**Kick-off memo: coin-operated claw crane machine**

Arcade operators in shopping centres want a single-player claw crane that gives away full-size basketballs, because a large prize draws families from across the mall. We expect to build 200 a year and sell it as a middle-priced machine, so cost matters, but not above reliability.

**Prizes and play**
- Prizes are size 7 basketballs, 240 mm across and 0.6 kg. The claw must lift and carry 1 kg.
- It holds at least 15 balls, visible from all four sides.
- The claw travels at least 550 mm across and 450 mm front to back, and comes down to the prize bed.
- The player steers for 15 to 30 s, as the operator sets it. The automatic part of the game then takes at most 12 s. At weekends games follow one another without a pause.

**Site**
- Indoors, 10 to 35 °C, on hard level floors.
- At most 1,100 mm wide, 1,150 mm deep and 2,200 mm high, with everything that sticks out.
- At most 180 kg without prizes. Two people must be able to wheel it.
- Hand controls no higher than 950 mm. They must take a 100 N push.

**Money**
- It takes our standard coin acceptor (face 64 x 124 mm) and note reader (bezel 82 x 108 mm).
- Staff who restock prizes must not be able to reach the takings. Every cash closure must stand a 500 N pull.

**Electricity and safety**
- 230 V, 50 Hz. Drives, claw, payment and control may use 320 W together; lighting is extra.
- AS/NZS 60335.2.82 applies. Opening the prize compartment must stop all powered motion.

**Making**
We have a general machine shop with sheet-metal, welding and woodworking departments and 3D printers. Regional suppliers offer castings, mouldings, profiles, plating, painting and assembled electronics.

**Design reasoning**

**1. Let the basketball set the cabinet**

The open claw must pass over a 240 mm ball. Its fingers leave 256 mm between their tips and measure 300 mm across their bellies. Travel plus 300 mm must fit between the panes.
- Across, 953 mm of clear width less 300 leaves 653; I use 620.
- Front to back, 806 less 300 leaves 506; I use 500.

This gives a frame of 980 x 830 mm. The bed lies at 580 mm. The raised claw's tips hang at 1,254 mm, so the hoist needs 674 mm and gets 700.

**2. See through four sides, but stand on a solid base**

A welded frame of 25 x 25 x 2 steel tube would need about 21 m, or 30 kg, and then separate glazing beads. I choose 6063 aluminium extrusions with 2 mm walls, whose 8.4 mm slots hold glass and base panels alike. Bent steel corner brackets join the four posts and 17 rails; the top rails reach theirs through the roof board.

The panes are 5 mm toughened glass in EPDM channel. The base panels are 15 mm plywood with 8 mm tongues. Mirror acrylic closes the header and hides rails, lamps and looms. An 18 mm plywood deck joins the frame to four braked castors.

**3. Keep a wide bridge square**

The rails lie 870 mm apart, but the bridge's wheels only 90 mm. Driven from one side, drag at the far rail would have nearly ten times the wheelbase as its lever. Two motors would have to be kept in step by encoders or stepper drives. One motor therefore turns an 8 mm cross shaft with a wheel on each rail.
- The left wheels are grooved and guide the bridge. The right ones are plain, so the gauge may be 2 mm off.
- Rubber tyres give grip, and round belts drive the front wheels.
- About 8 kg reaching 0.19 m/s in 0.2 s asks 8 x 0.94 = 7.5 N. The drive is rated at 36 N.

The carriage runs on two 10 mm rods. With claw and prize it is about 4.3 kg and asks 4 N of its 20 N. The front rod carries about 30 N over 822 mm and sags about 3.5 mm with free ends, or 0.9 mm if its ends clamp fully. A hanging claw tolerates that.

**4. Lower the claw and know when it lands**

A two-stage telescopic mast needs at least 337 mm per stage plus overlap for guidance. That leaves little of the 372 mm between claw and roof for its drive, and a taller cabinet would serve only the mast. I use a 2 mm cord.
- The 34 mm drum has 16 mm between flanges: eight turns in one layer. The full drop takes 700 / (π x 36) = 6.2 turns.
- Claw and prize weigh about 2.2 kg: 21.6 N x 18 mm = 0.39 N m, against 0.6 N m rated. The worm gear holds the load without power.
- The claw's 11.8 N pulls twice on a pulley 20 mm from the slack arm's pivot: 470 N mm, against at most 170 from the spring. When the claw lands, the arm falls and trips a switch.
- On the way up, the claw lifts a sprung tube whose cam trips the top switch. The tube has 12 mm of travel, so the winch has room to stop.

**5. Close three fingers under the ball**

A motor in the claw would add a gearbox and end switches. A solenoid needs only two wires and opens when power fails. Its coil takes 48 / 25 = 1.92 A. A conical pole strengthens the start of the 24 mm stroke.

I estimate 45 N cold and 36 N hot where the fingers hold a ball. At a friction of 0.5, a 1 kg ball asks about 26 N. Arms, links and fingers are chromed steel on loose rivets.

**6. Bring the prize to the player**

The claw's home is above a chute at the front left. A clear guard reaches 985 mm; a carried ball's underside is at 1,190. The bin's floor slopes 4 degrees toward an inward flap with a clear opening of 254 x 334 mm. One sensor counts prizes, and another bars a new game while a ball waits. A small child could crawl in, so a latch must hold the flap, even without power, until the second sensor sees a ball, and must always open from inside and, with a key, from outside, since a trapped child may not manage to pull the flap inward. Whether a child can still get in while a ball waits and the flap is free is to be tested.

**7. Separate the restocker from the takings**

Coins slide down a 37 degree chute into a box inside a steel vault, open only toward its own door. That door has a cam lock, a padlocked hasp and a padlocked bar. Notes stay in the stainless console, behind a lock and a padlock.

At 500 N the 3 mm payment staple sees 500 x 17 / (32 x 3² / 6) = 177 MPa at the edge of its support, below 304's usual 205 MPa yield. The console's 1.5 mm sheet beside it would bend: over the staple's height it would see 500 x 40 / (32 x 1.5² / 6) = 1,667 MPa. A bent 4 mm plate behind the staple therefore carries the pull to the console's side, at 500 x 37.5 / (60 x 4² / 6) = 117 MPa.

**8. Feed three moving bodies**

Mains and low-voltage looms climb different rear posts. Loom and carriage feed roll in troughs, drawn by tow arms, in loops with a radius of about 3.5 cable diameters. Moving cable usually asks for 7.5, so wider loops or a more flexible cable must be found. A coiled lead follows the claw. A contact on the glass door drops two relays that cut motors and coil. Seven studs earth the tray, rear feet, console, service door and its frame.

**Making, at 200 a year**
- Frame: extruded lengths, sawn and drilled in jigs, anodised.
- Brackets, gantry plates, console and cash parts: laser-cut and bent, without forming tools.
- Panels, deck, bed and roof: routed plywood.
- Wheels, pulleys and spool: turned acetal, in several versions too few for moulds.
- Corner caps: 1,600 a year, enough for an ABS mould. It asks 1 degree of draft and even 2.2 mm walls.
- Solenoid parts: turned from free-cutting steel, with a brass sleeve and washer.
- Bought: gearmotors, coil, switches, payment units, supply, lamps, glass, hinges, locks and castors.

**Assembly and service**
1. Bolt castors, bottom rails and feet to the deck; add posts, electronics tray and cash box.
2. Lower the finished front panel into the posts, then vault, chute and the other panels.
3. Fit bed, waist rails, guard and lower ducts; slide in the front strip of glass and its sill, the other panes, then lintel and header rails.
4. Lower in the bench-built gantry, then upper ducts, header panes, roof and top rails.
5. Load prizes, hang the glass door, fit bar and padlocks.

The rear door serves the electronics. A broken side or rear pane means removing roof, headers and gantry: the price of a frame without beads.

**Does it meet the brief?**
- Ball capacity and view: met; 17 balls, glass on four sides.
- Travel: met; 620 x 500 mm, and down to the bed, though at the rear end a finger brushes the waist rail: the rear stop must move in by about 10 mm, which the required 450 mm allows. A ball against the left pane lies up to 61 mm beyond the reach of the claw's centre, and one against the right pane up to 49 mm, so these are hard to win.
- 1 kg lift: to be tested. The coil may fall to about 31 N at its thermal cut-out, and slippery balls ask more.
- Automatic play: not shown; 3.0 down, 0.3 grip, 3.0 up, 3.3 home and 0.3 open make 9.9 s. At 15 s steering the coil needs a wait that makes it 9.9 + 1.5 = 11.4 s, to be timed with a 1 kg ball. That leaves 0.6 s to the limit of 12, and every 0.1 s lost with the coil on, at starts or under load, costs 0.4 s. A coil with a higher duty would end the wait.
- Continuous play: met by calculation when players use their full steering time. At 15 s without a wait the coil would be on for 6.6 s in 25, or 26 %, against its 25 % rating. The control board must therefore start games at least 6.6 / 0.25 = 26.4 s apart: at 15 s steering the open claw waits the missing 26.4 - 24.9 = 1.5 s over the chute, as part of the automatic play. **Missed** when players drop the claw early: that still brings a pause, which the brief rules out. A coil with a higher duty has yet to be worked out; the cut-out protects this one.
- Size: met; 982 wide, 1,021 deep with staple and mains connector, 1,974 high with the screws on top.
- Mass: estimated at 155 kg, to be weighed; wheeling by two people is to be tested. If two diagonal castors carry machine and prizes, each sees (155 + 10) / 2 = 83 kg. That is too much for castors rated at 70 kg, so I use castors for 100 kg.
- Controls: height met; 836 mm to the top of the joystick's swing. 100 N bends the 2 mm deck to about 80 MPa; the bought joystick and button are to be tested.
- Payment units: met for the faces; 64 x 124 and 82 x 108 mm sit 17 mm apart on the payment door. The bodies behind them have assumed sizes, to be checked against the standard units.
- Takings: met for staff without the rear key. The screws of the control deck and the note reader are open from outside, and the notes lie behind them. A hex key would undo socket screws, so these are one-way screws, and the coin acceptor's too; repairs need an extractor. A technician with the rear key can still reach the bar brackets' nuts and the console's two upper bolts; these need a locked cover.
- 500 N closures: to be tested, welds and locks included. The payment lock's 2 mm cam must be thicker: it would bend, at 500 x 17.5 / (16 x 2² / 6) = 820 MPa, before the padlock takes the pull.
- Power: met; hoist and travel motors take turns, so at most 67 W travel motors, 92 W coil and 39 W for the rest make 198 W. Supply and converters need only pass on 198 / 320 = 62 %, and usual ones do better.
- Door cut-off: provided, to be tested. The safety standard: to be tested. There is no emergency stop. On the roof the mains switch would be out of reach, so it sits with its inlet on the rear panel, 470 mm above the floor. Keeping children out of the prize bin: **missed**; the flap's latch, with its release inside and its key, has yet to be worked out.
- Steering time, set on the control board, and running at 35 °C: to be tested.
- Cost: not costed.
- Reliability: not shown; cord, belts, tyres and moving cables need an endurance test.

Two more points stay open. A claw twisted with one finger straight forward just touches the door glass at home, so the front stop must move back a few millimetres. A stalled hoist may heat its driver to about 140 °C, close to its limit of 150; it needs better cooling or an earlier cut-off, also to be tested. The control board cuts any lift that lasts over 4 s; a full one takes 3.1.

The model that follows has neither the flap's latch, the spacing of games nor a coil for early drops. Its release waits until these are made and tested and the open points above are settled.

design.py (build123d, millimetres) builds the pieces and their assembly, and ends with product, the parts list, where each made piece names the folder of its shop programs. Its other words: bodies: what moves as one, the first standing still; joins: how the copies of a body hold; joints: a tree, each at 0 in the pose drawn; stops: copies that meet at the end of a range; loops: pins that close a linkage; couples: gears, screws, belts and cables; followers: pushed along until they touch; springs: their two ends; cables: drawn only; order: each copy with the way it comes from, and how far; show: about six seconds of the product at work; bends: pressed aside as the other moves; yearly: how many are made in a year; spec: the ratings, loads, sizes and flows of such a product; drives: what moves each axis; tools: tool points with their payload. Part 1 of 6:

FILE: design.py
"""Prize Depot Large: a coin-operated claw crane with a glazed aluminium cabinet, an X-Y gantry, a cord hoist and a solenoid claw."""
import math
from functools import cache

from build123d import *


# ---- Cabinet frame. The front face is y = 0.
WIDTH, DEPTH, HEIGHT, UNDERSIDE = 980, 830, 1970, 90
POST_FACE, POST_RADIUS = 45, 35
FRAME_DEPTH, FRAME_WALL = 28, 2  # sections of posts and rails
SLOT_Y, SLOT_WIDTH, SLOT_DEPTH = 11, 8.4, 10  # glazing slot
PORT_AT, PORT_BORE, PORT_WEB = 22, 3.3, 3  # screw port in the post, for the corner caps
CAP_HEIGHT, CAP_PROUD, CAP_DRAFT = 25, 1, 1
CAP_WALL, CAP_NOTCH, NOTCH_LEAN, CAP_WELL = 2.2, 15.5, 3, 9.2
BOTTOM_TOP, WAIST_Z, WAIST_TOP, SILL_Z, HEADER_Z, TOP_Z = 120, 622, 657, 882, 1755, 1950
SLIM_RAIL = 22  # height of the sill and the header rails
FLUTE, WAIST_FLUTE, BOTTOM_FLUTE = 1.2, 8, 22  # the line along the posts, and its height on the rails that border the base panels
RAIL_FLANGE, FLANGE_SCREW_Y, FLANGE_SCREW_END, STOP_LIP = 45, 40, 190, 10
EDGE_BREAK = 0.3  # on cut edges that a hand meets
FRONT_SPAN, SIDE_SPAN = WIDTH - 2 * POST_FACE, DEPTH - 2 * POST_FACE
POST_Z, POST_LENGTH = UNDERSIDE + CAP_HEIGHT, HEIGHT - UNDERSIDE - 2 * CAP_HEIGHT
DIAGONAL = (POST_FACE + FRAME_DEPTH) / math.sqrt(2)  # from the cabinet's corner to the post's inner face
BRACKET_T, BRACKET_WIDTH, BRACKET_LEG, BRACKET_SCREW = 2, 18, 76, 66  # brackets
ROOF_LEG, ROOF_SCREW = 32, 22  # roof brackets
FOOT_T, FOOT_WIDTH, FOOT_HEIGHT, FOOT_PLATE, FOOT_BOLT = 3, 22, 100, (31, 48), 62  # foot brackets
FOOT_SCREW_ZS, FOOT_EARTH_Z = (20, 55, 90), 72
WAIST_SCREW_Z, SILL_SCREW_Z, HEADER_SCREW_Z = (WAIST_Z + WAIST_TOP) / 2, SILL_Z + SLIM_RAIL / 2, HEADER_Z + SLIM_RAIL / 2
PILOT = {3.5: 2.6, 4.2: 3.3}  # pilot holes of ISO 7049 tapping screws; in the 2 mm walls they hold by DIN 7975
CLEAR = {3: 3.4, 3.5: 4, 4: 4.5, 4.2: 4.5, 5: 5.5, 6: 6.6, 8: 9}  # clearance holes, ISO 273
CLINCH_HOLE = {3: 4.2, 6: 8.7}  # for self-clinching standoffs and nuts
DRILL_POINT, SET_POINT = 0.3, 0.76  # in diameters: the height of a drill's point, and the width of a set screw's

# ---- Boards and panes
BOARD_T, DECK_T, BOARD_PLAY, CUTTER_R = 15, 18, 0.5, 5
TONGUE, TONGUE_T, TRIM_WIDTH, TRIM_WALL = 9, 8, 12, 1
PANEL_Z, PANEL_TOP, TRIM_LENGTH = BOTTOM_TOP - SLOT_DEPTH, WAIST_Z + TONGUE, WAIST_Z - BOTTOM_TOP - 2 * BOARD_PLAY
ROOF_Z = HEIGHT - FRAME_WALL - BOARD_T  # roof
FLOOR_TOP = 580
FLOOR_Z = FLOOR_TOP - BOARD_T
BATTEN = (230, 26, 30)  # length, depth, height
BATTEN_PITCH, BATTEN_AT = 160, (300, 0, 0, -45)  # along the front, right, rear and left panel
PANE_T, GASKET_FLOOR, GASKET_WALL, GASKET_LIP, PANE_PLAY = 5, 2, 1.4, 1, 1  # channel and edge play
DUCT, DUCT_WALL, DUCT_Z, DUCT_TOP, LOOM_HOLE = 22, 1.5, 660, 1725, 24
UPPER_DUCT_Z, UPPER_DUCT_TOP = 1802, 1895  # behind the header
ROOF_VENTS, ROOF_VENT_D, ROOF_VENT_PITCH = 9, 10, 40

# ---- Glass door
DOOR_LEFT, DOOR_RIGHT, DOOR_Z, DOOR_TOP = -443, 432, 906, 1753
DOOR_FACE, DOOR_T, DOOR_FLUTES, DOOR_FLUTE_PITCH = 40, 16, 5, 5
DOOR_WIDTH, DOOR_HEIGHT = DOOR_RIGHT - DOOR_LEFT, DOOR_TOP - DOOR_Z
DOOR_MID_X, DOOR_MID_Z = (DOOR_LEFT + DOOR_RIGHT) / 2, (DOOR_Z + DOOR_TOP) / 2
DOOR_LOCK_IN, DOOR_LOCK_PITCH, DOOR_SCREW_IN, DOOR_SCREW_END, DOOR_SCREWS = 18, 544, 9, 44, 5
DOOR_SCREW_ZS = [(k / (DOOR_SCREWS - 1) - 0.5) * (DOOR_HEIGHT - 2 * DOOR_SCREW_END) for k in range(DOOR_SCREWS)]
DOOR_WALL, KEY_LEG, KEY_T, KEY_PLAY, BACKING_WIDTH = 1.8, 70, 12, 0.5, 15  # corner keys and the bar behind the hinge screws
BACKING_LENGTH = DOOR_HEIGHT - 2 * KEY_LEG - 2
DOOR_AXIS, DOOR_KNUCKLE, DOOR_HINGE_LENGTH, HINGE_SCREW_Y = (438.5, -3), 12, 820, 23
LEAF_T, HINGE_PIN, HINGE_SCREWS, HINGE_SCREW_PITCH = 1.2, 3, 11, 76  # the screws into the post
HINGE_SCREW_ZS = [(k - (HINGE_SCREWS - 1) / 2) * HINGE_SCREW_PITCH for k in range(HINGE_SCREWS)]
CONTACT_BOLT, CONTACT_PITCH = (-365, HEADER_Z + 7), 24  # the head of the door contact's bolt stands on the lintel's face
CONTACT_X = CONTACT_BOLT[0] + CONTACT_PITCH / 2
LOCK_D, LOCK_FLATS, LOCK_HEAD, LOCK_PLUG, CAM_REACH, CAM_T = 19, 16, 24, 12, 27, 2  # 19 mm cam lock, 16 across the flats
DOOR_LOCK_LENGTH, CAM_LOCK_LENGTH, LOCK_PLAY = 36, 17.2, 0.2

# ---- Prize chute
RIM_X, RIM_Z, RIM_WIDTH, RIM_HEIGHT, RIM_RADIUS, RIM_FACE, RIM_T, RIM_DEPTH, RIM_GAP = -286, 344, 268, 348, 38, 7, 1.5, 20, 1
FLAP_WIDTH, FLAP_HEIGHT, FLAP_T, FLAP_DROP = 264, 354, 1.2, 5
FLAP_AXIS, FLAP_KNUCKLE, FLAP_HINGE_LENGTH, FLAP_BOLT_Z, FLAP_BOLT_PITCH = (RIM_DEPTH - RIM_T, 531), 7, 220, 555, 83
CHUTE_X, CHUTE_Y = -150, 333  # edges of the prize floor
LINER_X, LINER_Y, LINER_T, LINER_FOOT, LINER_SCREW = -148, 600, 1.5, 24, 15  # liner
LINER_SIDE_FOOT, LINER_FRONT_FLANGE, LINER_FRONT_ZS = (235, 530), (330, 540), (460, 515)
LINER_REAR_SCREWS = [(x, LINER_Y + LINER_SCREW) for x in (-230, -400)]
LINER_SCREWS = [(LINER_X + LINER_SCREW, y) for y in (260, 500)] + LINER_REAR_SCREWS
LINER_TOP_SCREWS = [(LINER_X + LINER_SCREW, 500)] + LINER_REAR_SCREWS
RAMP_Z, RAMP_SLOPE, RAMP_LENGTH, RAMP_NOTCH = 165, 4, 578, (66, 70)  # the bin's floor rolls a prize forward, to the flap
EYES, EYE_PITCH, EYE_HOLE = ((110, 551), (140, 300)), 30, 12  # one counts prizes, above the flap's sweep; one sees a prize that waits in the bin
GUARD_T, GUARD_TOP, GUARD_BEND, GUARD_END = 5, 985, 10, 32
GUARD_X, GUARD_Y = CHUTE_X + 5, CHUTE_Y + 5
CHANNEL_LENGTH, CHANNEL_HEIGHT, CHANNEL_WALL, CHANNEL_FLANGE, CHANNEL_SCREW, CHANNEL_PITCH = 290, 25, 1.5, 22, 14, 220

# ---- Console
CONSOLE_WIDTH, CONSOLE_PROUD, CONSOLE_Z, CONSOLE_RISE, DECK_SLOPE = 284, 140, 368, 390, 15
CONSOLE_T, PLATE_T, DECK_FLANGE = 1.5, 2, 20
DECK_LENGTH = 144
DECK_SCREWS = [(x, s) for x in (-131, 131) for s in (13, 131)]
CONSOLE_BOLTS = [(x, z) for x in (-110, 110) for z in (395, 545)]
STICK_AT, BUTTON_AT, DISPLAY_AT = (-65, 68), (10, 68), (88, 72)  # across and up the deck
STICK_HOLE, STICK_STUDS, STICK_PIVOT, STICK_TILT = 24, (44, 80), 14, 12  # 95 x 60 arcade joystick plate, four M4
BUTTON_HOLE, BUTTON_STROKE = 28, 3  # 28 mm arcade button
DISPLAY_WINDOW, DISPLAY_STUDS = (52, 26), 48
PAY_OPENING = (-118, 122, 381, 715)  # left, right, bottom, top
PAY_LOCK, PAY_STAPLE = (-97, 603), (-101, 495)
STAPLE_BACKING = (125, 60, 4)  # depth along the console's side, height, thickness
COIN_AT, COIN_FACE, COIN_BODY, COIN_SCREWS = (-35, 544), (64, 124), (44, 92, 110), (50, 108)  # front-entry coin acceptor, four M4
NOTE_AT, NOTE_BEZEL, NOTE_SCREWS = (55, 640), (82, 108), (78, 118)  # note reader's bezel
NOTE_HEAD, NOTE_STACKER = (80, 100, 105), (80, 180, 77)  # the stacker hangs under the head, and takes notes to 72 x 160
COIN_CHUTE_Z, COIN_CHUTE_SLOPE, COIN_CHUTE = 390, 37, (34, 22, 145, 80)  # width, height, length before and behind the wall
CONSOLE_CABLE, CONSOLE_PLUG, CONSOLE_EARTH, SPEAKER_AT, SPEAKER_PITCH = (60, 470), (60, 705), (-5, 470), (60, -70), 68
DOOR_GAP, BUTT_KNUCKLE, BUTT_LEAF, LONG_HINGE, SHORT_HINGE = 1, 9, 16, 300, 130

# ---- Cash door, locking bar and service door
CASH_FRAME, CASH_OPENING = (-107, 125, 133, 326), (-97, 110, 150, 310)
CASH_LOCK, CASH_BOLT, CASH_STUD_X = (-76, 242), (0, 210), 70
SERVICE_FRAME, SERVICE_OPENING = (-225, 225, 150, 510), (-205, 210, 170, 490)  # service door
SERVICE_LOCK, SERVICE_STUD_X, VENT, VENT_PITCH, VENTS = (-184, 330), 170, (5, 70), (20, 190), 12
HASP_T, HASP_HOLE = 3, 10
WEB_LEFT, WEB_RIGHT, WEB_REACH, WEB_FLANGE, WEB_Z, WEB_TOP, WEB_SHORT_Z = -108, 130, 60, 42, 172, 328, 227
WEB_BOLT_OUT, WEB_BOLT_ZS = 30, (188, 312)
BAR_D, BAR_Y, BAR_Z, BAR_LEFT, BAR_RIGHT = 14, -42, 290, -145, 150
PADLOCK, PADLOCK_NOTCH, PADLOCK_PIN, PADLOCK_PIN_DOWN = (42, 22, 96), (14, 34), 8, 14
CASH_PADLOCK_Z, BAR_PADLOCK_Z, STAPLE_Y, STAPLE_HEIGHT = 189, 243, -158, 32
CASH_BOX, CASH_BOX_Y, CASH_BOX_T = (160, 150, 110), 127, 1
VAULT_LEFT, VAULT_RIGHT, VAULT_REAR, VAULT_TOP, VAULT_FOOT = -122, 132, 215, 440, (50, 205)  # shuts in the cash box and the coin chute
VAULT_SCREWS = [(x, y) for x in (VAULT_LEFT - LINER_SCREW, VAULT_RIGHT + LINER_SCREW) for y in (70, 185)]
SERVICE_EARTH, FRAME_EARTH, FRAME_EARTH_NOTCH = (165, 330), (100, 160), (50, 8)  # studs on the service door and its frame

# ---- Casters
CASTER_X, CASTER_Y, CASTER_PLATE, CASTER_BOLTS, CASTER_WHEEL, CASTER_TRAIL, CASTER_SWIVEL = 372, 80, 70, 50, 75, 28, -60
CASTER_HEIGHT = BOTTOM_TOP - DECK_T

# ---- Gantry. Bridge and carriage are drawn about the cord's line, at the height of the rods.
CLAW_X, CLAW_Y, ROD_Z, RAIL_Z, RAIL_X = -303, 160, 1725, 1783, 435
BRIDGE_TRAVEL, CARRIAGE_TRAVEL, HOIST_TRAVEL, OVERRUN = 500, 620, 700, 6
RAIL_D, ROD_D, SHAFT_D, SHAFT_FLAT = 12, 10, 8, 1
FLAT_R, BORE_PLAY, LEAD_IN = SHAFT_D / 2 - SHAFT_FLAT, 0.02, 0.4  # driven hubs have D bores, with this play a side on h9 bar
ROD_YS, END_TAP, END_TAP_DEPTH = (-18, 78), 5, 12
BRIDGE_RODS = [(ROD_YS[0], 0), (ROD_YS[1], 0), (45, 84)]  # the third ties the end plates and carries the carriage's feed
WHEEL_ROOT, WHEEL_D, WHEEL_TREAD, BELT_LAND, BELT_WIDTH, BELT_PITCH_D, BELT_D = 30, 38, 14, 30, 6, 28, 3  # wheels
HUB_D, HUB_LENGTH, TYRE_SEAT, TYRE_GROOVE = 24, 7, 26, 3  # groove for an O-ring 26 x 2.5, which grips the track
WHEEL_LENGTH = WHEEL_TREAD + BELT_WIDTH + HUB_LENGTH
MODULE, TEETH, BACKLASH, GEAR_FACE, GEAR_NOSE = 1, 30, 0.12, 6, (18, 1)  # the nose clears the motor's screws
GEAR_LENGTH, GEAR_OFFSET = HUB_LENGTH + GEAR_FACE, (18, 24)  # the motor's shaft lies so far beside and below the axle
BUSH_D, BUSH_LENGTH, BUSH_FLANGE_D, BUSH_FLANGE, END_PLAY, BUSH_PRESS = 12, 6, 16, 1.8, 0.2, 0.04  # bush s7, seat H7
STAND_OFF = BUSH_FLANGE + END_PLAY
TRACK_OUT = STAND_OFF + GEAR_LENGTH + WHEEL_TREAD / 2  # from a plate to the rail or rod beside it
MOTOR_BOX, MOTOR_TOP, MOTOR_CAN, MOTOR_SHAFT = (40, 58, 35), 18, (31, 57), 17  # 5840 worm gearmotor
MOTOR_HOLES = [(x, y) for x in (-14, 14) for y in (11, -31)]
MOTOR_NM, MOTOR_PEAK_NM, MOTOR_RPM = 0.6, 1.2, 120  # the peak is at the hoist driver's limit of 2 A
SWITCH_BODY, SWITCH_TIP = (27.8, 15.9, 10.3), (20, 14)  # V-series microswitch, holes 22.2 x 10.3; it changes over when the tip has gone 2.8 to 5.2, and each is pressed 6
SWITCH_HOLES = [(-11.1, 5.15), (11.1, -5.15)]
SWITCH_DROP, BUFFER_CORD, TRIP_REACH = 59, 4, 6
STRIKER_T, STRIKER_HUB, STRIKER_TOP, STRIKER_TIP, DIMPLE = 10, 22, 14, 8, (4.2, 1)  # a striker's screw stands in a dimple of its bar
LIFT_WIDTH, LIFT_T, LIFT_REACH, LIFT_LEG, LIFT_SCREWS, LIFT_GAP = 16, 3, 29, 30, (14, 24), 1  # anti-lift guards
PIN_D, PIN_COLLAR_D, CLIP_GROOVE, CLIP_SLOT, PIN_END = 7.92, 12, 6, 0.75, 1.5  # groove for DIN 6799 6

END_X, END_T = RAIL_X - TRACK_OUT, 2  # outer face of the bridge's end plates
END_FRONT, END_REAR, END_BOTTOM, END_TOP = -51, 108, -45, 93
END_SHELF, GUSSET = 36, ((30, -40), (52, 15), (52, 40), (16, END_TOP))
RAIL_UP = RAIL_Z - ROD_Z
BRIDGE_AXLE_Z = RAIL_UP + (RAIL_D + WHEEL_ROOT) / 2
IDLER_Y, CROSS_Y, BRIDGE_LIFT_YS = -15, 75, (-37, 96)
CROSS_LENGTH = 2 * (RAIL_X - WHEEL_TREAD / 2 + WHEEL_LENGTH)
PLUG_AT, PLUG_PITCH, PLUG_EAR, END_CABLE, END_CLIP = (10, 40), 40, 3.5, (14, -22), (20, 84)  # gantry connector
TIE_XS = (-260, -40)  # ties of the carriage's feed
TROUGH_T, TROUGH_WALL, TOW_WIDTH = 1, 25, 20  # each moving cable rolls in a trough, drawn along by a tow arm
FEED_TROUGH, FEED_TROUGH_WIDTH, FEED_TROUGH_SCREWS, FEED_TOW = (-25, 405), 26, (150, 370), (42, 149)
LOOM_LIES, FEED_LIES = 45, 125  # how far each runs on past its last clip or tie, at home: its loop keeps 3.5 diameters to both ends of travel
LOOM_TROUGH, LOOM_TROUGH_XS, LOOM_TROUGH_Z, LOOM_TROUGH_FLANGE, LOOM_X, LOOM_TOW = (470, 770), (-393, -363), 1832, 20, -385, (82, 178)

BOX_LEFT, BOX_RIGHT, BOX_BOTTOM, BOX_TOP, BOX_T = -57, 73, -104, 35, 1.5
FACE_Y, FACE_T, BOX_REAR = 12, 2, ROD_YS[1] - TRACK_OUT
BOX_FLANGE, BOX_FLANGE_GAP = 13, (-52, 17)  # inside of the carriage
BOX_SCREWS = [(x, z) for x in (BOX_LEFT + 8, BOX_RIGHT - 8) for z in (-72, 26)]
BOX_DOWELS, DOWEL_D = [(BOX_LEFT + 8, -88), (BOX_RIGHT - 8, -60)], 3
DOWEL_SLOT = (4, DOWEL_D + 0.04)  # in the box, for the second dowel; it points at the first, and takes up their distance
LUG_Y, LUG_TOP, LUG_HEIGHT, LUG_RETURN = -30, -ROD_D / 2 - LIFT_GAP, 22, 17
COVER_T, COVER_TOP, COVER_BACK = 1, -7, 10
COVER_SCREWS = [(BOX_LEFT + 11, -17), (BOX_RIGHT - 11, -17)]
AXLE_XS, AXLE_Z, CARRIAGE_LIFT_XS = (-37, 28), (ROD_D + WHEEL_ROOT) / 2, (-46, 62)
AXLE_LENGTH = ROD_YS[1] - ROD_YS[0] + 2 * WHEEL_LENGTH - WHEEL_TREAD
MOTOR_Z = AXLE_Z - GEAR_OFFSET[1]
TRAVERSE_X, SPOOL_X = AXLE_XS[0] + GEAR_OFFSET[0], 46
CORD_D, SPOOL_D, SPOOL_FLANGE_D, SPOOL_LENGTH, SPOOL_FLANGE, SPOOL_SCREW, CORD_HOLE = 2, 34, 42, 19, 1.5, 6.5, 2.5
PULLEY_D, PULLEY_PITCH_D, PULLEY_WIDTH = 24, 20, 8
KNOT_POCKET, KNOT_POCKET_R, CORD_HOLE_Z = (8, 10), 10.5, 15  # in the spool
KEEPER_GAP, KEEPER_T, KEEPER_WIDTH, KEEPER_REACH, KEEPER_ANGLES, SPOOL_PIN_ANGLES = 0.7, 1, 7, 16.5, (-40, -140), (235, 285)  # they keep a slack cord on its wheels
TOP_PULLEY, ARM_PIVOT, ARM_PULLEY, ARM_STOP, ARM_HOOK = (PULLEY_PITCH_D / 2, MOTOR_Z), (20, -53), 20, 36, 45
ARM_Y, ARM_T, ARM_HUB, ARM_HEAD, ARM_SWING = 8, 2, 16, (30, 49, -11, 13), 10
SPRING_POST_Z, SLACK_SWITCH, TOP_SWITCH, TERMINAL_AT = -97, (39, -79), (-22.5, -54), (-30, -22)
FACE_CABLE, REAR_CABLE, WIRE_HOLE, FEED_CLIP, LEAD_CLIP = (13, -31), (13, -86), 14, (-1, 24), (-37, -92)
GUIDE, GUIDE_Z, GUIDE_ROOF, GUIDE_SCREW = (34, 24, 32), -102, 4, 13
STOP_D, STOP_NECK, STOP_STEM, STOP_BORE, STOP_LENGTHS, STOP_GROOVE = 17.8, 12, 9.8, 4, (50, 58, 77.5), (8, 1.05)  # groove for DIN 6799 8
STOP_LIFT, TOP_STAND, STOP_SPIGOT = 12, 7, (8.06, 10)  # the top switch changes over within 3, and the winch stands 4 later
STOP_CAM_D, STOP_CAM_NOSE, STOP_CAM_LAND, STOP_CAM_LENGTH = 16, 10, 17, 21
ROLLER_AT, ROLLER_D = (9, 14.6), 4.8  # the top switch's short roller lever: it changes over at 0.8 to 1.6, and the cam presses it 2.5
# The spring turns the arm with 65 to 170 N mm: the switch takes 23, and the hanging claw holds it with 470.
ARM_SPRING = {"wire": 0.5, "outer": 5.5, "active_coils": 17, "free_length": 18.5, "fitted_length": 30.9, "ends": "hooks"}
STOP_SPRING = {"wire": 0.8, "outer": 15, "active_coils": 4, "free_length": 27, "fitted_length": 20, "ends": "closed"}

# ---- Claw, drawn down from the top of its cap
# The solenoid has a conical pole, and 1860 turns at 1.9 A. Where the fingers close on a basketball, 22 degrees under its equator, it pulls 45 N cold and 36 N hot.
# With its spring, and a friction of 0.5, a 600 g ball asks 17 N and one of 1 kg 26 N.
CLAW_Z, CLAW_TWIST, FINGERS = 1581, -35, 3
BARREL_D, BARREL_BORE, BARREL_BOTTOM, BARREL_FLOOR, BEAD = 42, 38, -110, -88, (45, -46, -43)
CAP_RIM, CAP_SPIGOT, CAP_POLE, CAP_SCREW_Z, LEAD_HOLE = -8, -18, -28, -13, (6, -22.5, 280)  # inside of the claw
KNOT_BORE, KNOT_Z, SEAT_BORE, SEAT_Z, CAP_CORD_HOLE, CAP_TAP_DEPTH = 6, -6, 9, -14, 3, 7
PLUNGER_D, PLUNGER_ROD, PLUNGER_SHOULDER, POCKET_DEPTH, STROKE = 19.92, 14, -108, 20, 24
CONE_TIP, CONE_LENGTH, RELEASE_T, RELEASE_BORE = 12, 20, 1.6, 8.5
FLOOR_BORE, SLEEVE_BORE, ROD_BORE, SLEEVE_FLANGE, COIL_BORE, COIL_TOP = 22, 20, 14.5, (26, 1), 22.4, -27  # over the coil lie its cut-out and the lead's joints
PLUNGER_TOP, POLE_MOUTH = CAP_POLE - STROKE - RELEASE_T, CAP_POLE - CONE_LENGTH
SLEEVE_TOP = POLE_MOUTH - END_PLAY
COLLAR_D, COLLAR_T, COLLAR_PIN, LUG_T, LUG_END, LUG_FILLET = 52, 10, (32, -67), 3, 4.5, 1.5
COLLAR_SEAT, SHOULDER_T = COLLAR_PIN[1] + COLLAR_T / 2, 2  # the links press the collar against a shoulder of the barrel
SPIDER_PIN, SPIDER_T, SPIDER_HUB, FORK_WIDTH, FORK_SLOT, FORK_ROOT = (20, -142), 8, 20, 10, 3.3, 12
ELBOW, ARM_WIDTH, ARM_SAG, NOSE, FINGER_ARM_T = (56, -122), 10, 4, 12, 3
FINGER_D, FINGER_DIP, FINGER_UPPER, FINGER_RADIUS, FINGER_BEND, FINGER_LOWER, FINGER_FLAT = 5, 41, 57, 115, 68, 38, 28
LINK_WIDTH, LINK_T, LINK_PLAY, RIVET_HOLE = 9, 2, 0.2, 3.1  # for 3 mm rivets
LINK_LENGTH = math.dist(COLLAR_PIN, ELBOW)
CLAW_SPRING = {"wire": 0.6, "outer": 8, "active_coils": 22, "free_length": 75, "fitted_length": SEAT_Z - PLUNGER_TOP + POCKET_DEPTH, "ends": "closed"}

# ---- Electrics
TRAY_AT, TRAY, TRAY_T, TRAY_EDGE, TRAY_SCREWS = (95, 670), (480, 220), 1.5, 15, (450, 170)
PCB, PCB_T, PCB_AT, PCB_HOLES, PCB_UP = (190, 130), 1.6, (-115, -10), (180, 120), 10
SUPPLY, SUPPLY_AT, SUPPLY_STUDS = (215, 115, 30), (112, -15), 131
COUNTER_ATS, EARTH_AT, MAINS_EARTH_AT, EARTH_WASHER_T, LUG_SHEET, LUG_REACH = ((-170, 72), (-110, 72)), (75, 72), (-20, 92), 0.6, 0.8, 15
LAMP, LAMP_YS, LAMP_SCREWS = (600, 36, 34), (110, 690), 624
INLET_AT, INLET_CUT, INLET_SCREWS = (-330, 470), (50, 32), 66  # IEC 60320 C14 inlet with fuse, switch and filter, on the rear panel as seen from behind
LOOM_D, FEED_D, MAINS_D, LOOM_Y, MAINS_Y, CLIP_T, CLIP_TAB = 10, 8, 7, 380, 785, 1.2, 9
LAMP_WIRE_X, LOOM_RISE_X, DOOR_WIRE_AT = 365, 395, (415, 60)
LOOM_CLIP_XS, MAINS_CLIP_XS, DOOR_CLIP_XS, DOOR_CLIP_YS = (330, 30, -270), (-310, -170, -30, 110, 250), (200, -50, -300), (620, 460, 300, 140)
PCB_PLUGS = {"supply": (84, 30), "gantry": (25, 54), "console": (26, -57), "prize": (-30, -57), "bin": (-16, -57), "door": (70, 56), "coins": (-50, 57), "prizes": (-35, 57)}
LEAD_D, LEAD_COIL, LEAD_PITCH = 4, 15, 6  # the claw's coiled lead
BALL_D = 240

UP, DOWN, LEFT, RIGHT, FRONT, BACK = (0, 0, 1), (0, 0, -1), (-1, 0, 0), (1, 0, 0), (0, -1, 0), (0, 1, 0)
CUT = Mode.SUBTRACT
ON_BASE, HANGING = (Align.CENTER, Align.CENTER, Align.MIN), (Align.CENTER, Align.CENTER, Align.MAX)


# ---------------------------------------------------------------- Sketch and feature helpers

def facing(x, y, z, way, x_dir=None):
    """A place whose z axis points that way."""
    return Plane((x, y, z), x_dir or (BACK if way[0] else RIGHT), way).location


def front_plane(y, z=0):
    """Sketch plane seen from the front, drawn in x and in heights over -z; it extrudes toward the viewer."""
    return Plane((0, y, -z), RIGHT, FRONT)


def side_plane(x):
    """Sketch plane drawn in y and z; it extrudes to the right."""
    return Plane.YZ.offset(x)


def grid(pitch, at=(0, 0)):
    return [(at[0] + i * pitch[0] / 2, at[1] + j * pitch[1] / 2) for i in (-1, 1) for j in (-1, 1)]


def polar(r, degrees, at=(0, 0)):
    return at[0] + r * math.cos(math.radians(degrees)), at[1] + r * math.sin(math.radians(degrees))


def rect(x0, x1, y0, y1, r=0, mode=Mode.ADD):
    with Locations(((x0 + x1) / 2, (y0 + y1) / 2)):
        if r:
            RectangleRounded(abs(x1 - x0), abs(y1 - y0), r, mode=mode)
        else:
            Rectangle(abs(x1 - x0), abs(y1 - y0), mode=mode)


def window(at, size, r=0, play=0, mode=CUT):
    rect(at[0] - size[0] / 2 - play, at[0] + size[0] / 2 + play, at[1] - size[1] / 2 - play, at[1] + size[1] / 2 + play, r, mode)


def holes(points, d):
    with Locations(*points):
        Circle(d / 2, mode=CUT)


def double_d(corner=0):
    """The hole that keeps a cam lock from turning."""
    with BuildSketch() as outline:
        Circle(LOCK_D / 2 + LOCK_PLAY)
        Rectangle(LOCK_FLATS + 2 * LOCK_PLAY, 2 * LOCK_D, mode=Mode.INTERSECT)
        if corner:
            fillet(outline.vertices().filter_by(lambda v: abs(v.Y) > 1), corner)
    return outline.sketch


def lock_hole(at):
    outline = double_d()
    with Locations(at):
        add(outline, mode=CUT)


def block(x0, x1, y0, y1, z0, z1, mode=Mode.ADD):
    with Locations(((x0 + x1) / 2, (y0 + y1) / 2, (z0 + z1) / 2)):
        Box(abs(x1 - x0), abs(y1 - y0), abs(z1 - z0), mode=mode)


def boss(d, z0, z1, at=(0, 0), mode=Mode.ADD):
    with Locations((*at, min(z0, z1))):
        Cylinder(d / 2, abs(z1 - z0), align=ON_BASE, mode=mode)


def drill(spots, d, depth):
    """Holes that enter at each place and run against its z axis."""
    with Locations(*spots):
        Cylinder(d / 2, depth, align=HANGING, mode=CUT)


def drill_blind(spots, d, depth):
    """The same, ending in the drill's point."""
    with BuildPart(mode=Mode.PRIVATE) as tool:
        revolve(half_section([(0, 0), (d / 2, 0), (d / 2, -depth), (0, -depth - DRILL_POINT * d)]), Axis.Z)
    with Locations(*spots):
        add(tool.part, mode=CUT)


def radial(r, z, degrees):
    """A place on a round piece's flank, facing outward."""
    return Rot(0, 0, degrees) * facing(r, 0, z, RIGHT)


def bent(points, t, r=None):
    """Section of a sheet folded along the points, with the metal on their left and an inside radius r (t if left out)."""
    near = [Vector(p) for p in points]
    ways = [(b - a).normalized() for a, b in zip(near, near[1:])]
    lefts = [Vector(-w.Y, w.X) for w in ways]
    far = [p + (m + n) * (t / (1 + m.dot(n))) for p, m, n in zip(near, [lefts[0], *lefts], [*lefts, lefts[-1]])]
    with BuildSketch() as section:
        Polygon(*near, *far[::-1], align=None)
        for p, q, a, b in zip(near[1:], far[1:], ways, ways[1:]):
            outer, inner = (p, q) if a.cross(b).Z > 0 else (q, p)
            fillet(section.vertices().sort_by_distance(inner)[0], r or t)
            fillet(section.vertices().sort_by_distance(outer)[0], (r or t) + t)
    return section.sketch


def half_section(points):
    """A turned piece's outline as (radius, z), ready to revolve about z."""
    with BuildSketch(Plane.XZ) as section:
        Polygon(*points, align=None)
    return section.sketch


# ---------------------------------------------------------------- Cabinet frame

def post_outline(proud=0):
    """The corner section, with the cabinet's corner at the origin."""
    with BuildSketch() as outline:
        Polygon((-proud, -proud), (POST_FACE, -proud), (POST_FACE, FRAME_DEPTH), (FRAME_DEPTH, POST_FACE), (-proud, POST_FACE), align=None)
        fillet(outline.vertices().sort_by_distance((0, 0))[0], POST_RADIUS + proud)
    return outline.sketch


def post_section():
    near, far, root = SLOT_Y - SLOT_WIDTH / 2, SLOT_Y + SLOT_WIDTH / 2, POST_FACE - SLOT_DEPTH
    with BuildSketch() as hollow:
        add(post_outline())
        offset(amount=-FRAME_WALL, kind=Kind.INTERSECTION)
        rect(root - FRAME_WALL, POST_FACE, near - FRAME_WALL, far + FRAME_WALL, mode=CUT)
        rect(near - FRAME_WALL, far + FRAME_WALL, root - FRAME_WALL, POST_FACE, mode=CUT)
        holes([(PORT_AT, PORT_AT)], PORT_BORE + 2 * FRAME_WALL)
        with Locations((PORT_AT, PORT_AT)):  # web from the port to the outer wall
            Rectangle(PORT_AT, PORT_WEB, rotation=225, align=(Align.MIN, Align.CENTER), mode=CUT)
        offset(amount=-1)
        offset(amount=1)  # rounds the hollow's corners
    with BuildSketch() as section:
        add(post_outline())
        add(hollow.sketch, mode=CUT)
        holes([(PORT_AT, PORT_AT)], PORT_BORE)
        rect(root, POST_FACE, near, far, mode=CUT)
        rect(near, far, root, POST_FACE, mode=CUT)
        holes([(POST_RADIUS + 2, 0), (0, POST_RADIUS + 2)], FLUTE)
    return section.sketch


def on_diagonal(z, out=0):
    """A place on the post's inner face, facing into the cabinet."""
    return radial(DIAGONAL + out, z, 45)


def post_spots(sill=False):
    return [on_diagonal(z - POST_Z) for z in [BOTTOM_TOP + up for up in FOOT_SCREW_ZS] + [WAIST_SCREW_Z, HEADER_SCREW_Z, ROOF_Z - ROOF_SCREW] + [SILL_SCREW_Z] * sill]


HINGE_SPOTS = [facing(HINGE_SCREW_Y, POST_FACE, DOOR_MID_Z + z - POST_Z, BACK) for z in HINGE_SCREW_ZS]


def post(sill=False, hinge=False):
    with BuildPart() as part:
        extrude(post_section(), POST_LENGTH)
        drill(post_spots(sill), PILOT[4.2], 2 * FRAME_WALL)
        if hinge:
            drill(HINGE_SPOTS, PILOT[4.2], FRAME_WALL + 0.5)
    return part.part


@cache
def make_rear_post():
    return post()


@cache
def make_lock_post():
    return post(sill=True)


@cache
def make_hinge_post():
    return post(sill=True, hinge=True)


def cap_well(wall=0):
    """Half the section of the screw's well, or with a wall, of the boss round it."""
    r, top = CAP_WELL / 2 + wall, CAP_HEIGHT - CAP_WALL + wall
    return half_section([(0, 0), (r + top * math.tan(math.radians(CAP_DRAFT)), 0), (r, top), (0, top)])


def cap_outside():
    """The cap's outer form, widest at its rim."""
    with BuildPart() as part:
        with BuildSketch(Plane.XY.offset(CAP_HEIGHT)):
            add(post_outline(CAP_PROUD))
        extrude(amount=-CAP_HEIGHT, taper=CAP_DRAFT)
        fillet(part.edges().group_by(Axis.Z)[0], 2)
        revolve(Pos(PORT_AT, PORT_AT) * cap_well(), Axis((PORT_AT, PORT_AT, 0), UP), mode=CUT)
        boss(CLEAR[4.2], 0, CAP_HEIGHT, (PORT_AT, PORT_AT), CUT)
    return part.part


def cap_notches(reach):
    """The glazing slots run on into the cap. These wedges cut them, and stand that far out of its two walls."""
    with BuildPart() as wedges:
        for plane, out in ((side_plane(POST_FACE - 2 * CAP_WALL), 1), (front_plane(POST_FACE - 2 * CAP_WALL), -1)):
            with BuildSketch(plane):
                with Locations((SLOT_Y, CAP_HEIGHT)):
                    Trapezoid(SLOT_WIDTH + 2, CAP_NOTCH, 90 - NOTCH_LEAN, align=(Align.CENTER, Align.MIN), rotation=180)
            extrude(amount=out * (2 * CAP_WALL + reach))
    return wedges.part


@cache
def make_corner_cap():
    with BuildPart() as hollow:
        with BuildSketch(Plane.XY.offset(CAP_HEIGHT)):
            add(post_outline(CAP_PROUD))
            offset(amount=-CAP_WALL, kind=Kind.INTERSECTION)
        extrude(amount=CAP_WALL - CAP_HEIGHT, taper=CAP_DRAFT)
        revolve(Pos(PORT_AT, PORT_AT) * cap_well(CAP_WALL), Axis((PORT_AT, PORT_AT, 0), UP), mode=CUT)
        fillet(hollow.edges().group_by(Axis.Z)[0], 0.8)
    with BuildPart() as part:
        add(cap_outside())
        add(hollow.part, mode=CUT)
        add(cap_notches(2 * CAP_WALL), mode=CUT)
    return part.part


def rail_section(height, slot_above=False, slot_below=False, flange=False, lip=False, flute=0):
    """A hollow rail, drawn in depth and height from its lower outer corner."""
    near, far, w = SLOT_Y - SLOT_WIDTH / 2, SLOT_Y + SLOT_WIDTH / 2, FRAME_WALL
    slots = [(height - SLOT_DEPTH, height)] * slot_above + [(0, SLOT_DEPTH)] * slot_below
    with BuildSketch() as section:
        rect(0, FRAME_DEPTH, 0, height)
        fillet(section.vertices().group_by(Axis.X)[0], 1)
        rect(w, FRAME_DEPTH - w, w, height - w, mode=CUT)
        for z0, z1 in slots:
            rect(near - 1.5, far + w, max(z0 - w, w), min(z1 + w, height - w))
        for z0, z1 in slots:
            rect(near, far, z0, z1, mode=CUT)
        if flange:
            rect(FRAME_DEPTH, RAIL_FLANGE, height - w, height)
        if lip:
            rect(DOOR_T, DOOR_T + w, height, height + STOP_LIP)
        if flute:
            holes([(0, flute)], FLUTE)
    return section.sketch


def flange_screws(span):
    return [(k * (span / 2 - FLANGE_SCREW_END), FLANGE_SCREW_Y) for k in (-1, 0, 1)]


def foot_bolts(span):
    return [(k * (span / 2 + POST_FACE - FOOT_BOLT), FLANGE_SCREW_Y) for k in (-1, 1)]


def flanged_rail(span, height, feet=False, **slots):
    with BuildPart() as part:
        with BuildSketch(Plane.YZ):
            add(rail_section(height, flange=True, **slots))
        extrude(amount=span / 2, both=True)
        drill([Pos(x, y, height) for x, y in flange_screws(span)], CLEAR[4.2], FRAME_WALL)
        if feet:
            drill([Pos(x, y, height) for x, y in foot_bolts(span)], CLEAR[5], FRAME_WALL)
    return part.part


def bracket_spots(span, height):
    return [facing(k * (span / 2 + POST_FACE - BRACKET_SCREW), FRAME_DEPTH, height / 2, BACK) for k in (-1, 1)]


CONTACT_SPOTS = [facing(-CONTACT_BOLT[0] - k * CONTACT_PITCH, FRAME_DEPTH, HEADER_Z + SLIM_RAIL - CONTACT_BOLT[1], BACK) for k in (0, 1)]  # for the bolt and the screw


def bracketed_rail(span, height, **shape):
    with BuildPart() as part:
        with BuildSketch(Plane.YZ):
            add(rail_section(height, **shape))
        extrude(amount=span / 2, both=True)
        drill(bracket_spots(span, height), PILOT[4.2], FRAME_WALL)
    return part.part


@cache
def make_long_bottom_rail():
    return flanged_rail(FRONT_SPAN, BOTTOM_TOP - UNDERSIDE, feet=True, slot_above=True, flute=BOTTOM_FLUTE)


@cache
def make_short_bottom_rail():
    return flanged_rail(SIDE_SPAN, BOTTOM_TOP - UNDERSIDE, feet=True, slot_above=True, flute=BOTTOM_FLUTE)


def top_rail(span):
    """Its sawn ends lie open at the roof, and are deburred by hand."""
    with BuildPart() as part:
        add(flanged_rail(span, HEIGHT - TOP_Z, slot_below=True))
        chamfer([edge for k in (0, -1) for edge in part.faces().sort_by(Axis.X)[k].outer_wire().edges()], EDGE_BREAK)
    return part.part


@cache
def make_long_top_rail():
    return top_rail(FRONT_SPAN)


@cache
def make_short_top_rail():
    return top_rail(SIDE_SPAN)


@cache
def make_long_waist_rail():
    return bracketed_rail(FRONT_SPAN, WAIST_TOP - WAIST_Z, slot_above=True, slot_below=True, flute=WAIST_FLUTE)


@cache
def make_short_waist_rail():
    return bracketed_rail(SIDE_SPAN, WAIST_TOP - WAIST_Z, slot_above=True, slot_below=True, flute=WAIST_FLUTE)


@cache
def make_long_header_rail():
    return bracketed_rail(FRONT_SPAN, SLIM_RAIL, slot_above=True, slot_below=True)


@cache
def make_short_header_rail():
    return bracketed_rail(SIDE_SPAN, SLIM_RAIL, slot_above=True, slot_below=True)


@cache
def make_door_sill():
    return bracketed_rail(FRONT_SPAN, SLIM_RAIL, slot_below=True, lip=True)


@cache
def make_door_lintel():
    """The sill's section, fitted upside down."""
    with BuildPart() as part:
        add(make_door_sill())
        drill(CONTACT_SPOTS[:1], CLEAR[4], FRAME_DEPTH)
        drill(CONTACT_SPOTS[1:], PILOT[4.2], FRAME_WALL)
    return part.part


CORNER_LINE = [(FRAME_DEPTH, BRACKET_LEG), (FRAME_DEPTH, POST_FACE), (POST_FACE, FRAME_DEPTH), (BRACKET_LEG, FRAME_DEPTH)]


def corner_screws(z, along=BRACKET_SCREW):
    """On a corner bracket: into the two rails and into the post."""
    face = FRAME_DEPTH + BRACKET_T
    return [facing(along, face, z, BACK), facing(face, along, z, RIGHT), on_diagonal(z, BRACKET_T)]


@cache
def make_waist_bracket():
    with BuildPart() as part:
        extrude(bent(CORNER_LINE, BRACKET_T), BRACKET_WIDTH / 2, both=True)
        drill(corner_screws(0), CLEAR[4.2], BRACKET_T)
    return part.part


@cache
def make_gantry_bracket():  # joins the header rails and carries the end of a gantry rail
    rail_up = RAIL_Z - HEADER_SCREW_Z
    with BuildPart() as part:
        with BuildSketch(Plane.XY.offset(-BRACKET_WIDTH / 2)):
            add(bent(CORNER_LINE, BRACKET_T))
        extrude(amount=BRACKET_WIDTH + rail_up)
        drill(corner_screws(0), CLEAR[4.2], BRACKET_T)
        drill(corner_screws(rail_up, WIDTH / 2 - RAIL_X)[:2], CLEAR[END_TAP], BRACKET_T)
    return part.part


@cache
def make_sill_bracket():
    with BuildPart() as part:
        extrude(bent([(FRAME_DEPTH + 2, POST_FACE - 2), *CORNER_LINE[2:]], BRACKET_T), BRACKET_WIDTH / 2, both=True)
        drill(corner_screws(0)[::2], CLEAR[4.2], BRACKET_T)
    return part.part


FOOT_HOLES = [((FOOT_BOLT + FLANGE_SCREW_Y) / math.sqrt(2) - DIAGONAL, k * (FOOT_BOLT - FLANGE_SCREW_Y) / math.sqrt(2)) for k in (-1, 1)]


@cache
def make_foot_bracket():  # screwed to a post, and bolted through both bottom rails and the deck
    t, (reach, width) = FOOT_T, FOOT_PLATE
    with BuildPart() as part:
        with BuildSketch(Plane.XZ):
            add(bent([(0, FOOT_HEIGHT), (0, 0), (reach, 0)], t))
        extrude(amount=FOOT_WIDTH / 2, both=True)
        with BuildSketch():
            rect(3.5 * t, reach, -width / 2, width / 2, 6)
        extrude(amount=t)
        drill([Pos(*p, t) for p in FOOT_HOLES], CLEAR[5], t)
        drill([facing(t, 0, z, RIGHT) for z in FOOT_SCREW_ZS], CLEAR[4.2], t)
        drill([facing(t, 0, FOOT_EARTH_Z, RIGHT)], 4, t)
    return part.part


@cache
def make_roof_bracket():  # the roof is screwed to it from above
    with BuildPart() as part:
        with BuildSketch(Plane.XZ):
            add(bent([(0, ROOF_LEG), (0, 0), (ROOF_LEG, 0)], BRACKET_T))
        extrude(amount=BRACKET_WIDTH / 2, both=True)
        drill([facing(BRACKET_T, 0, ROOF_SCREW, RIGHT)], CLEAR[4.2], BRACKET_T)
        drill([Pos(ROOF_SCREW, 0, BRACKET_T)], PILOT[4.2], BRACKET_T)
    return part.part


def duct(length):  # trunking with its lid on, as one tube
    with BuildPart() as part:
        with BuildSketch():
            Rectangle(DUCT, DUCT)
            Rectangle(DUCT - 2 * DUCT_WALL, DUCT - 2 * DUCT_WALL, mode=CUT)
        extrude(amount=length)
    return part.part


@cache
def make_cable_duct():
    return duct(DUCT_TOP - DUCT_Z)


@cache
def make_upper_duct():
    return duct(UPPER_DUCT_TOP - UPPER_DUCT_Z)


# ---------------------------------------------------------------- Boards. Level ones are drawn about the cabinet's middle, panels with their show face up.

SIDES = [Pos(0, 0), Pos(WIDTH / 2, DEPTH / 2) * Rot(0, 0, 90), Pos(0, DEPTH) * Rot(0, 0, 180), Pos(-WIDTH / 2, DEPTH / 2) * Rot(0, 0, 270)]
CORNERS = [Pos(x * WIDTH / 2, y * DEPTH) * Rot(0, 0, 90 * k) for k, (x, y) in enumerate([(-1, 0), (1, 0), (1, 1), (-1, 1)])]
SPANS = [FRONT_SPAN, SIDE_SPAN] * 2
PLAN = Pos(0, -DEPTH / 2)  # from the cabinet's frame to a level board's
CASTERS = [(x, y) for y in (CASTER_Y, DEPTH - CASTER_Y) for x in (-CASTER_X, CASTER_X)]
FLANGE_SPOTS = [side * Pos(*p) for side, span in zip(SIDES, SPANS) for p in flange_screws(span)]
FOOT_SPOTS = [side * Pos(*p) for side, span in zip(SIDES, SPANS) for p in foot_bolts(span)]
ROOF_SPOTS = [corner * Pos(*polar(DIAGONAL + ROOF_SCREW, 45)) for corner in CORNERS]
BATTENS = [side * Pos(x, BOARD_T) for side, x in zip(SIDES, BATTEN_AT)]
CHANNELS = [Pos(GUARD_X, GUARD_END + CHANNEL_LENGTH / 2) * Rot(0, 0, -90), Pos(GUARD_X - 16 - CHANNEL_LENGTH / 2, GUARD_Y)]
CHANNEL_SPOTS = [channel * Pos(k * CHANNEL_PITCH / 2, CHANNEL_SCREW) for channel in CHANNELS for k in (-1, 1)]
LINER_TOP_SPOTS = CHANNEL_SPOTS[:2] + [Pos(*p) for p in LINER_TOP_SCREWS]
LAMP_SPOTS = [Pos(k * LAMP_SCREWS / 2, y) for y in LAMP_YS for k in (-1, 1)]
ACROSS = Rot(0, 0, 90)
ROOF_CLIPS = [Pos(x, LOOM_Y) * ACROSS for x in LOOM_CLIP_XS] + [Pos(LOOM_RISE_X, DOOR_CLIP_YS[0]), Pos(LAMP_WIRE_X, 240)] + [  # on the cable's line
    Pos(DOOR_WIRE_AT[0], y) * Rot(0, 0, 180) for y in DOOR_CLIP_YS] + [Pos(x, DOOR_WIRE_AT[1]) * ACROSS for x in DOOR_CLIP_XS]
CLIP_SPOTS = [p * Pos(-LOOM_D / 2 - CLIP_TAB, 0) for p in ROOF_CLIPS]
MAINS_CLIP_SPOTS = [Pos(x, MAINS_Y) * ACROSS * Pos(-MAINS_D / 2 - CLIP_TAB, 0) for x in MAINS_CLIP_XS]
TROUGH_SPOTS = [Pos(LOOM_TROUGH_XS[1] + LOOM_TROUGH_FLANGE / 2, y) for y in (LOOM_TROUGH[0] + 30, LOOM_TROUGH[1] - 30)]
INLET_SPOTS = [(INLET_AT[0] + k * INLET_SCREWS / 2, INLET_AT[1]) for k in (-1, 1)]


def level_outline(inset):
    """A level board that keeps that far from the cabinet's faces and clears the posts."""
    with BuildSketch() as outline:
        Rectangle(WIDTH - 2 * inset, DEPTH - 2 * inset)
        chamfer(outline.vertices(), POST_FACE + FRAME_DEPTH + 1 - 2 * inset)
    return outline.sketch


@cache
def make_base_deck():
    top, land = PLAN * Pos(0, 0, DECK_T), RAIL_FLANGE + BOARD_PLAY
    with BuildPart() as part:
        extrude(level_outline(FRAME_DEPTH + BOARD_PLAY), DECK_T)
        with BuildSketch(Plane.XY.offset(DECK_T)):  # rebate for the rails' flanges, and the cash box's seat
            Rectangle(WIDTH, DEPTH)
            Rectangle(WIDTH - 2 * land, DEPTH - 2 * land, mode=CUT)
            window((0, CASH_BOX_Y - DEPTH / 2), CASH_BOX[:2], CUTTER_R, 2, Mode.ADD)
        extrude(amount=-FRAME_WALL, mode=CUT)
        drill([top * Pos(*p) for caster in CASTERS for p in grid((CASTER_BOLTS, CASTER_BOLTS), caster)], CLEAR[8], DECK_T)
        drill([top * spot for spot in FOOT_SPOTS], CLEAR[5], DECK_T)
        drill([top * spot for spot in FLANGE_SPOTS + [Pos(*p) for p in LINER_SCREWS + VAULT_SCREWS + grid(TRAY_SCREWS, TRAY_AT)]], PILOT[3.5], DECK_T)
    return part.part


@cache
def make_prize_floor():
    top = PLAN * Pos(0, 0, BOARD_T)
    with BuildPart() as part:
        with BuildSketch():
            add(level_outline(BOARD_T + BOARD_PLAY))
            rect(-WIDTH, CHUTE_X, -DEPTH, CHUTE_Y - DEPTH / 2, 2 * CUTTER_R, CUT)
        extrude(amount=BOARD_T)
        drill([top * corner * Pos(*polar(DIAGONAL + LOOM_HOLE, 45)) for corner in CORNERS[2:]], LOOM_HOLE, BOARD_T)
        drill([top * batten * Pos(0, BATTEN[1] / 2) for batten in BATTENS], CLEAR[4.2], BOARD_T)
        drill([top * spot for spot in LINER_TOP_SPOTS], CLEAR[4.2], BOARD_T)
        drill([top * spot for spot in CHANNEL_SPOTS[2:]], PILOT[3.5], BOARD_T)
    return part.part


@cache
def make_roof():
    top = PLAN * Pos(0, 0, BOARD_T)
    with BuildPart() as part:
        with BuildSketch():
            add(level_outline(FRAME_DEPTH + BOARD_PLAY))
            with GridLocations(ROOF_VENT_PITCH, 0, ROOF_VENTS, 1):
                Circle(ROOF_VENT_D / 2, mode=CUT)
        extrude(amount=BOARD_T)
        drill([top * spot for spot in ROOF_SPOTS], CLEAR[4.2], BOARD_T)
        drill([top * spot for spot in FLANGE_SPOTS + LAMP_SPOTS + CLIP_SPOTS + MAINS_CLIP_SPOTS + TROUGH_SPOTS], PILOT[3.5], BOARD_T)
    return part.part


def frame_studs(frame, opening, x):
    return [(k * x, z) for k in (-1, 1) for z in ((frame[2] + opening[2]) / 2, (frame[3] + opening[3]) / 2)]


def behind(opening):
    """The hole in the panel behind a door: its edge stops the door and takes the lock's cam."""
    return opening[0] + 7, opening[1] + 12, opening[2] + 6, opening[3] - 6


FLAP_BOLTS = [(RIM_X + k * FLAP_BOLT_PITCH, FLAP_BOLT_Z) for k in (-1, 0, 1)]
WEB_BOLTS = [(x, z) for x in (WEB_LEFT - WEB_BOLT_OUT, WEB_RIGHT + WEB_BOLT_OUT) for z in WEB_BOLT_ZS]

CASH_STUDS = frame_studs(CASH_FRAME, CASH_OPENING, CASH_STUD_X)
SERVICE_STUDS = frame_studs(SERVICE_FRAME, SERVICE_OPENING, SERVICE_STUD_X)
PANEL_PLANE = Plane((0, -PANEL_Z, 0))


def panel_field(span):
    """The part of a panel that shows between trims and rails."""
    return -span / 2 + TRIM_WIDTH, span / 2 - TRIM_WIDTH, BOTTOM_TOP + BOARD_PLAY, WAIST_Z - BOARD_PLAY


def panel_blank(span):
    with BuildPart() as part:
        with BuildSketch(PANEL_PLANE):
            rect(-span / 2 - TONGUE, span / 2 + TONGUE, PANEL_Z, PANEL_TOP)
        extrude(amount=TONGUE_T)
        with BuildSketch(PANEL_PLANE):
            rect(*panel_field(span))
        extrude(amount=BOARD_T)
    return part.part


@cache
def make_side_panel():
    return panel_blank(SIDE_SPAN)


@cache
def make_front_panel():
    with BuildPart() as part:
        add(panel_blank(FRONT_SPAN))
        with BuildSketch(PANEL_PLANE):
            window((RIM_X, RIM_Z), (RIM_WIDTH, RIM_HEIGHT), RIM_RADIUS - RIM_FACE + RIM_T + 0.2, RIM_T - RIM_FACE + 0.2, Mode.ADD)
            rect(*behind(CASH_OPENING), CUTTER_R)
            window((COIN_AT[0], COIN_CHUTE_Z + 8), (44, 56), CUTTER_R, mode=Mode.ADD)
            for points, d in (([CONSOLE_CABLE], LOOM_HOLE + 10), (FLAP_BOLTS + CASH_STUDS, CLEAR[4]), (WEB_BOLTS + CONSOLE_BOLTS, CLEAR[6])):
                with Locations(*points):
                    Circle(d / 2)
        extrude(amount=BOARD_T, mode=CUT)
    return part.part


@cache
def make_rear_panel():
    with BuildPart() as part:
        add(panel_blank(FRONT_SPAN))
        with BuildSketch(PANEL_PLANE):
            rect(*behind(SERVICE_OPENING), CUTTER_R)
            rect(FRAME_EARTH[0] - FRAME_EARTH_NOTCH[0] / 2, FRAME_EARTH[0] + FRAME_EARTH_NOTCH[0] / 2, FRAME_EARTH[1] - FRAME_EARTH_NOTCH[1], SERVICE_LOCK[1], CUTTER_R)
            window(INLET_AT, INLET_CUT, CUTTER_R, BOARD_PLAY, Mode.ADD)
            with Locations(*INLET_SPOTS):
                Circle(PILOT[3.5] / 2)
            with Locations(*SERVICE_STUDS):
                Circle(CLEAR[4] / 2)
        extrude(amount=BOARD_T, mode=CUT)
    return part.part


@cache
def make_panel_trim():
    with BuildPart() as part:
        with BuildSketch():
            Rectangle(TRIM_WIDTH, BOARD_T - TONGUE_T)
            Rectangle(TRIM_WIDTH - 2 * TRIM_WALL, BOARD_T - TONGUE_T - 2 * TRIM_WALL, mode=CUT)
        extrude(amount=TRIM_LENGTH)
    return part.part


@cache
def make_floor_batten():
    length, depth, height = BATTEN
    with BuildPart() as part:
        block(-length / 2, length / 2, 0, depth, -height, 0)
        drill([facing(k * BATTEN_PITCH / 2, depth, -height / 2, BACK) for k in (-1, 1)], CLEAR[4.2], depth)
        drill([Pos(0, depth / 2)], PILOT[3.5], height)
    return part.part


# ---------------------------------------------------------------- Glazing. Each light is (width, bottom, top) of what shows.

LIGHTS = {"side": (SIDE_SPAN, WAIST_TOP, HEADER_Z), "rear": (FRONT_SPAN, WAIST_TOP, HEADER_Z), "strip": (FRONT_SPAN, WAIST_TOP, SILL_Z),
          "long header": (FRONT_SPAN, HEADER_Z + SLIM_RAIL, TOP_Z), "short header": (SIDE_SPAN, HEADER_Z + SLIM_RAIL, TOP_Z),
          "door": (DOOR_WIDTH - 2 * DOOR_FACE, DOOR_Z + DOOR_FACE, DOOR_TOP - DOOR_FACE)}


def light_size(light, beyond):
    width, bottom, top = LIGHTS[light]
    return width + 2 * (beyond - PANE_PLAY), top - bottom + 2 * beyond
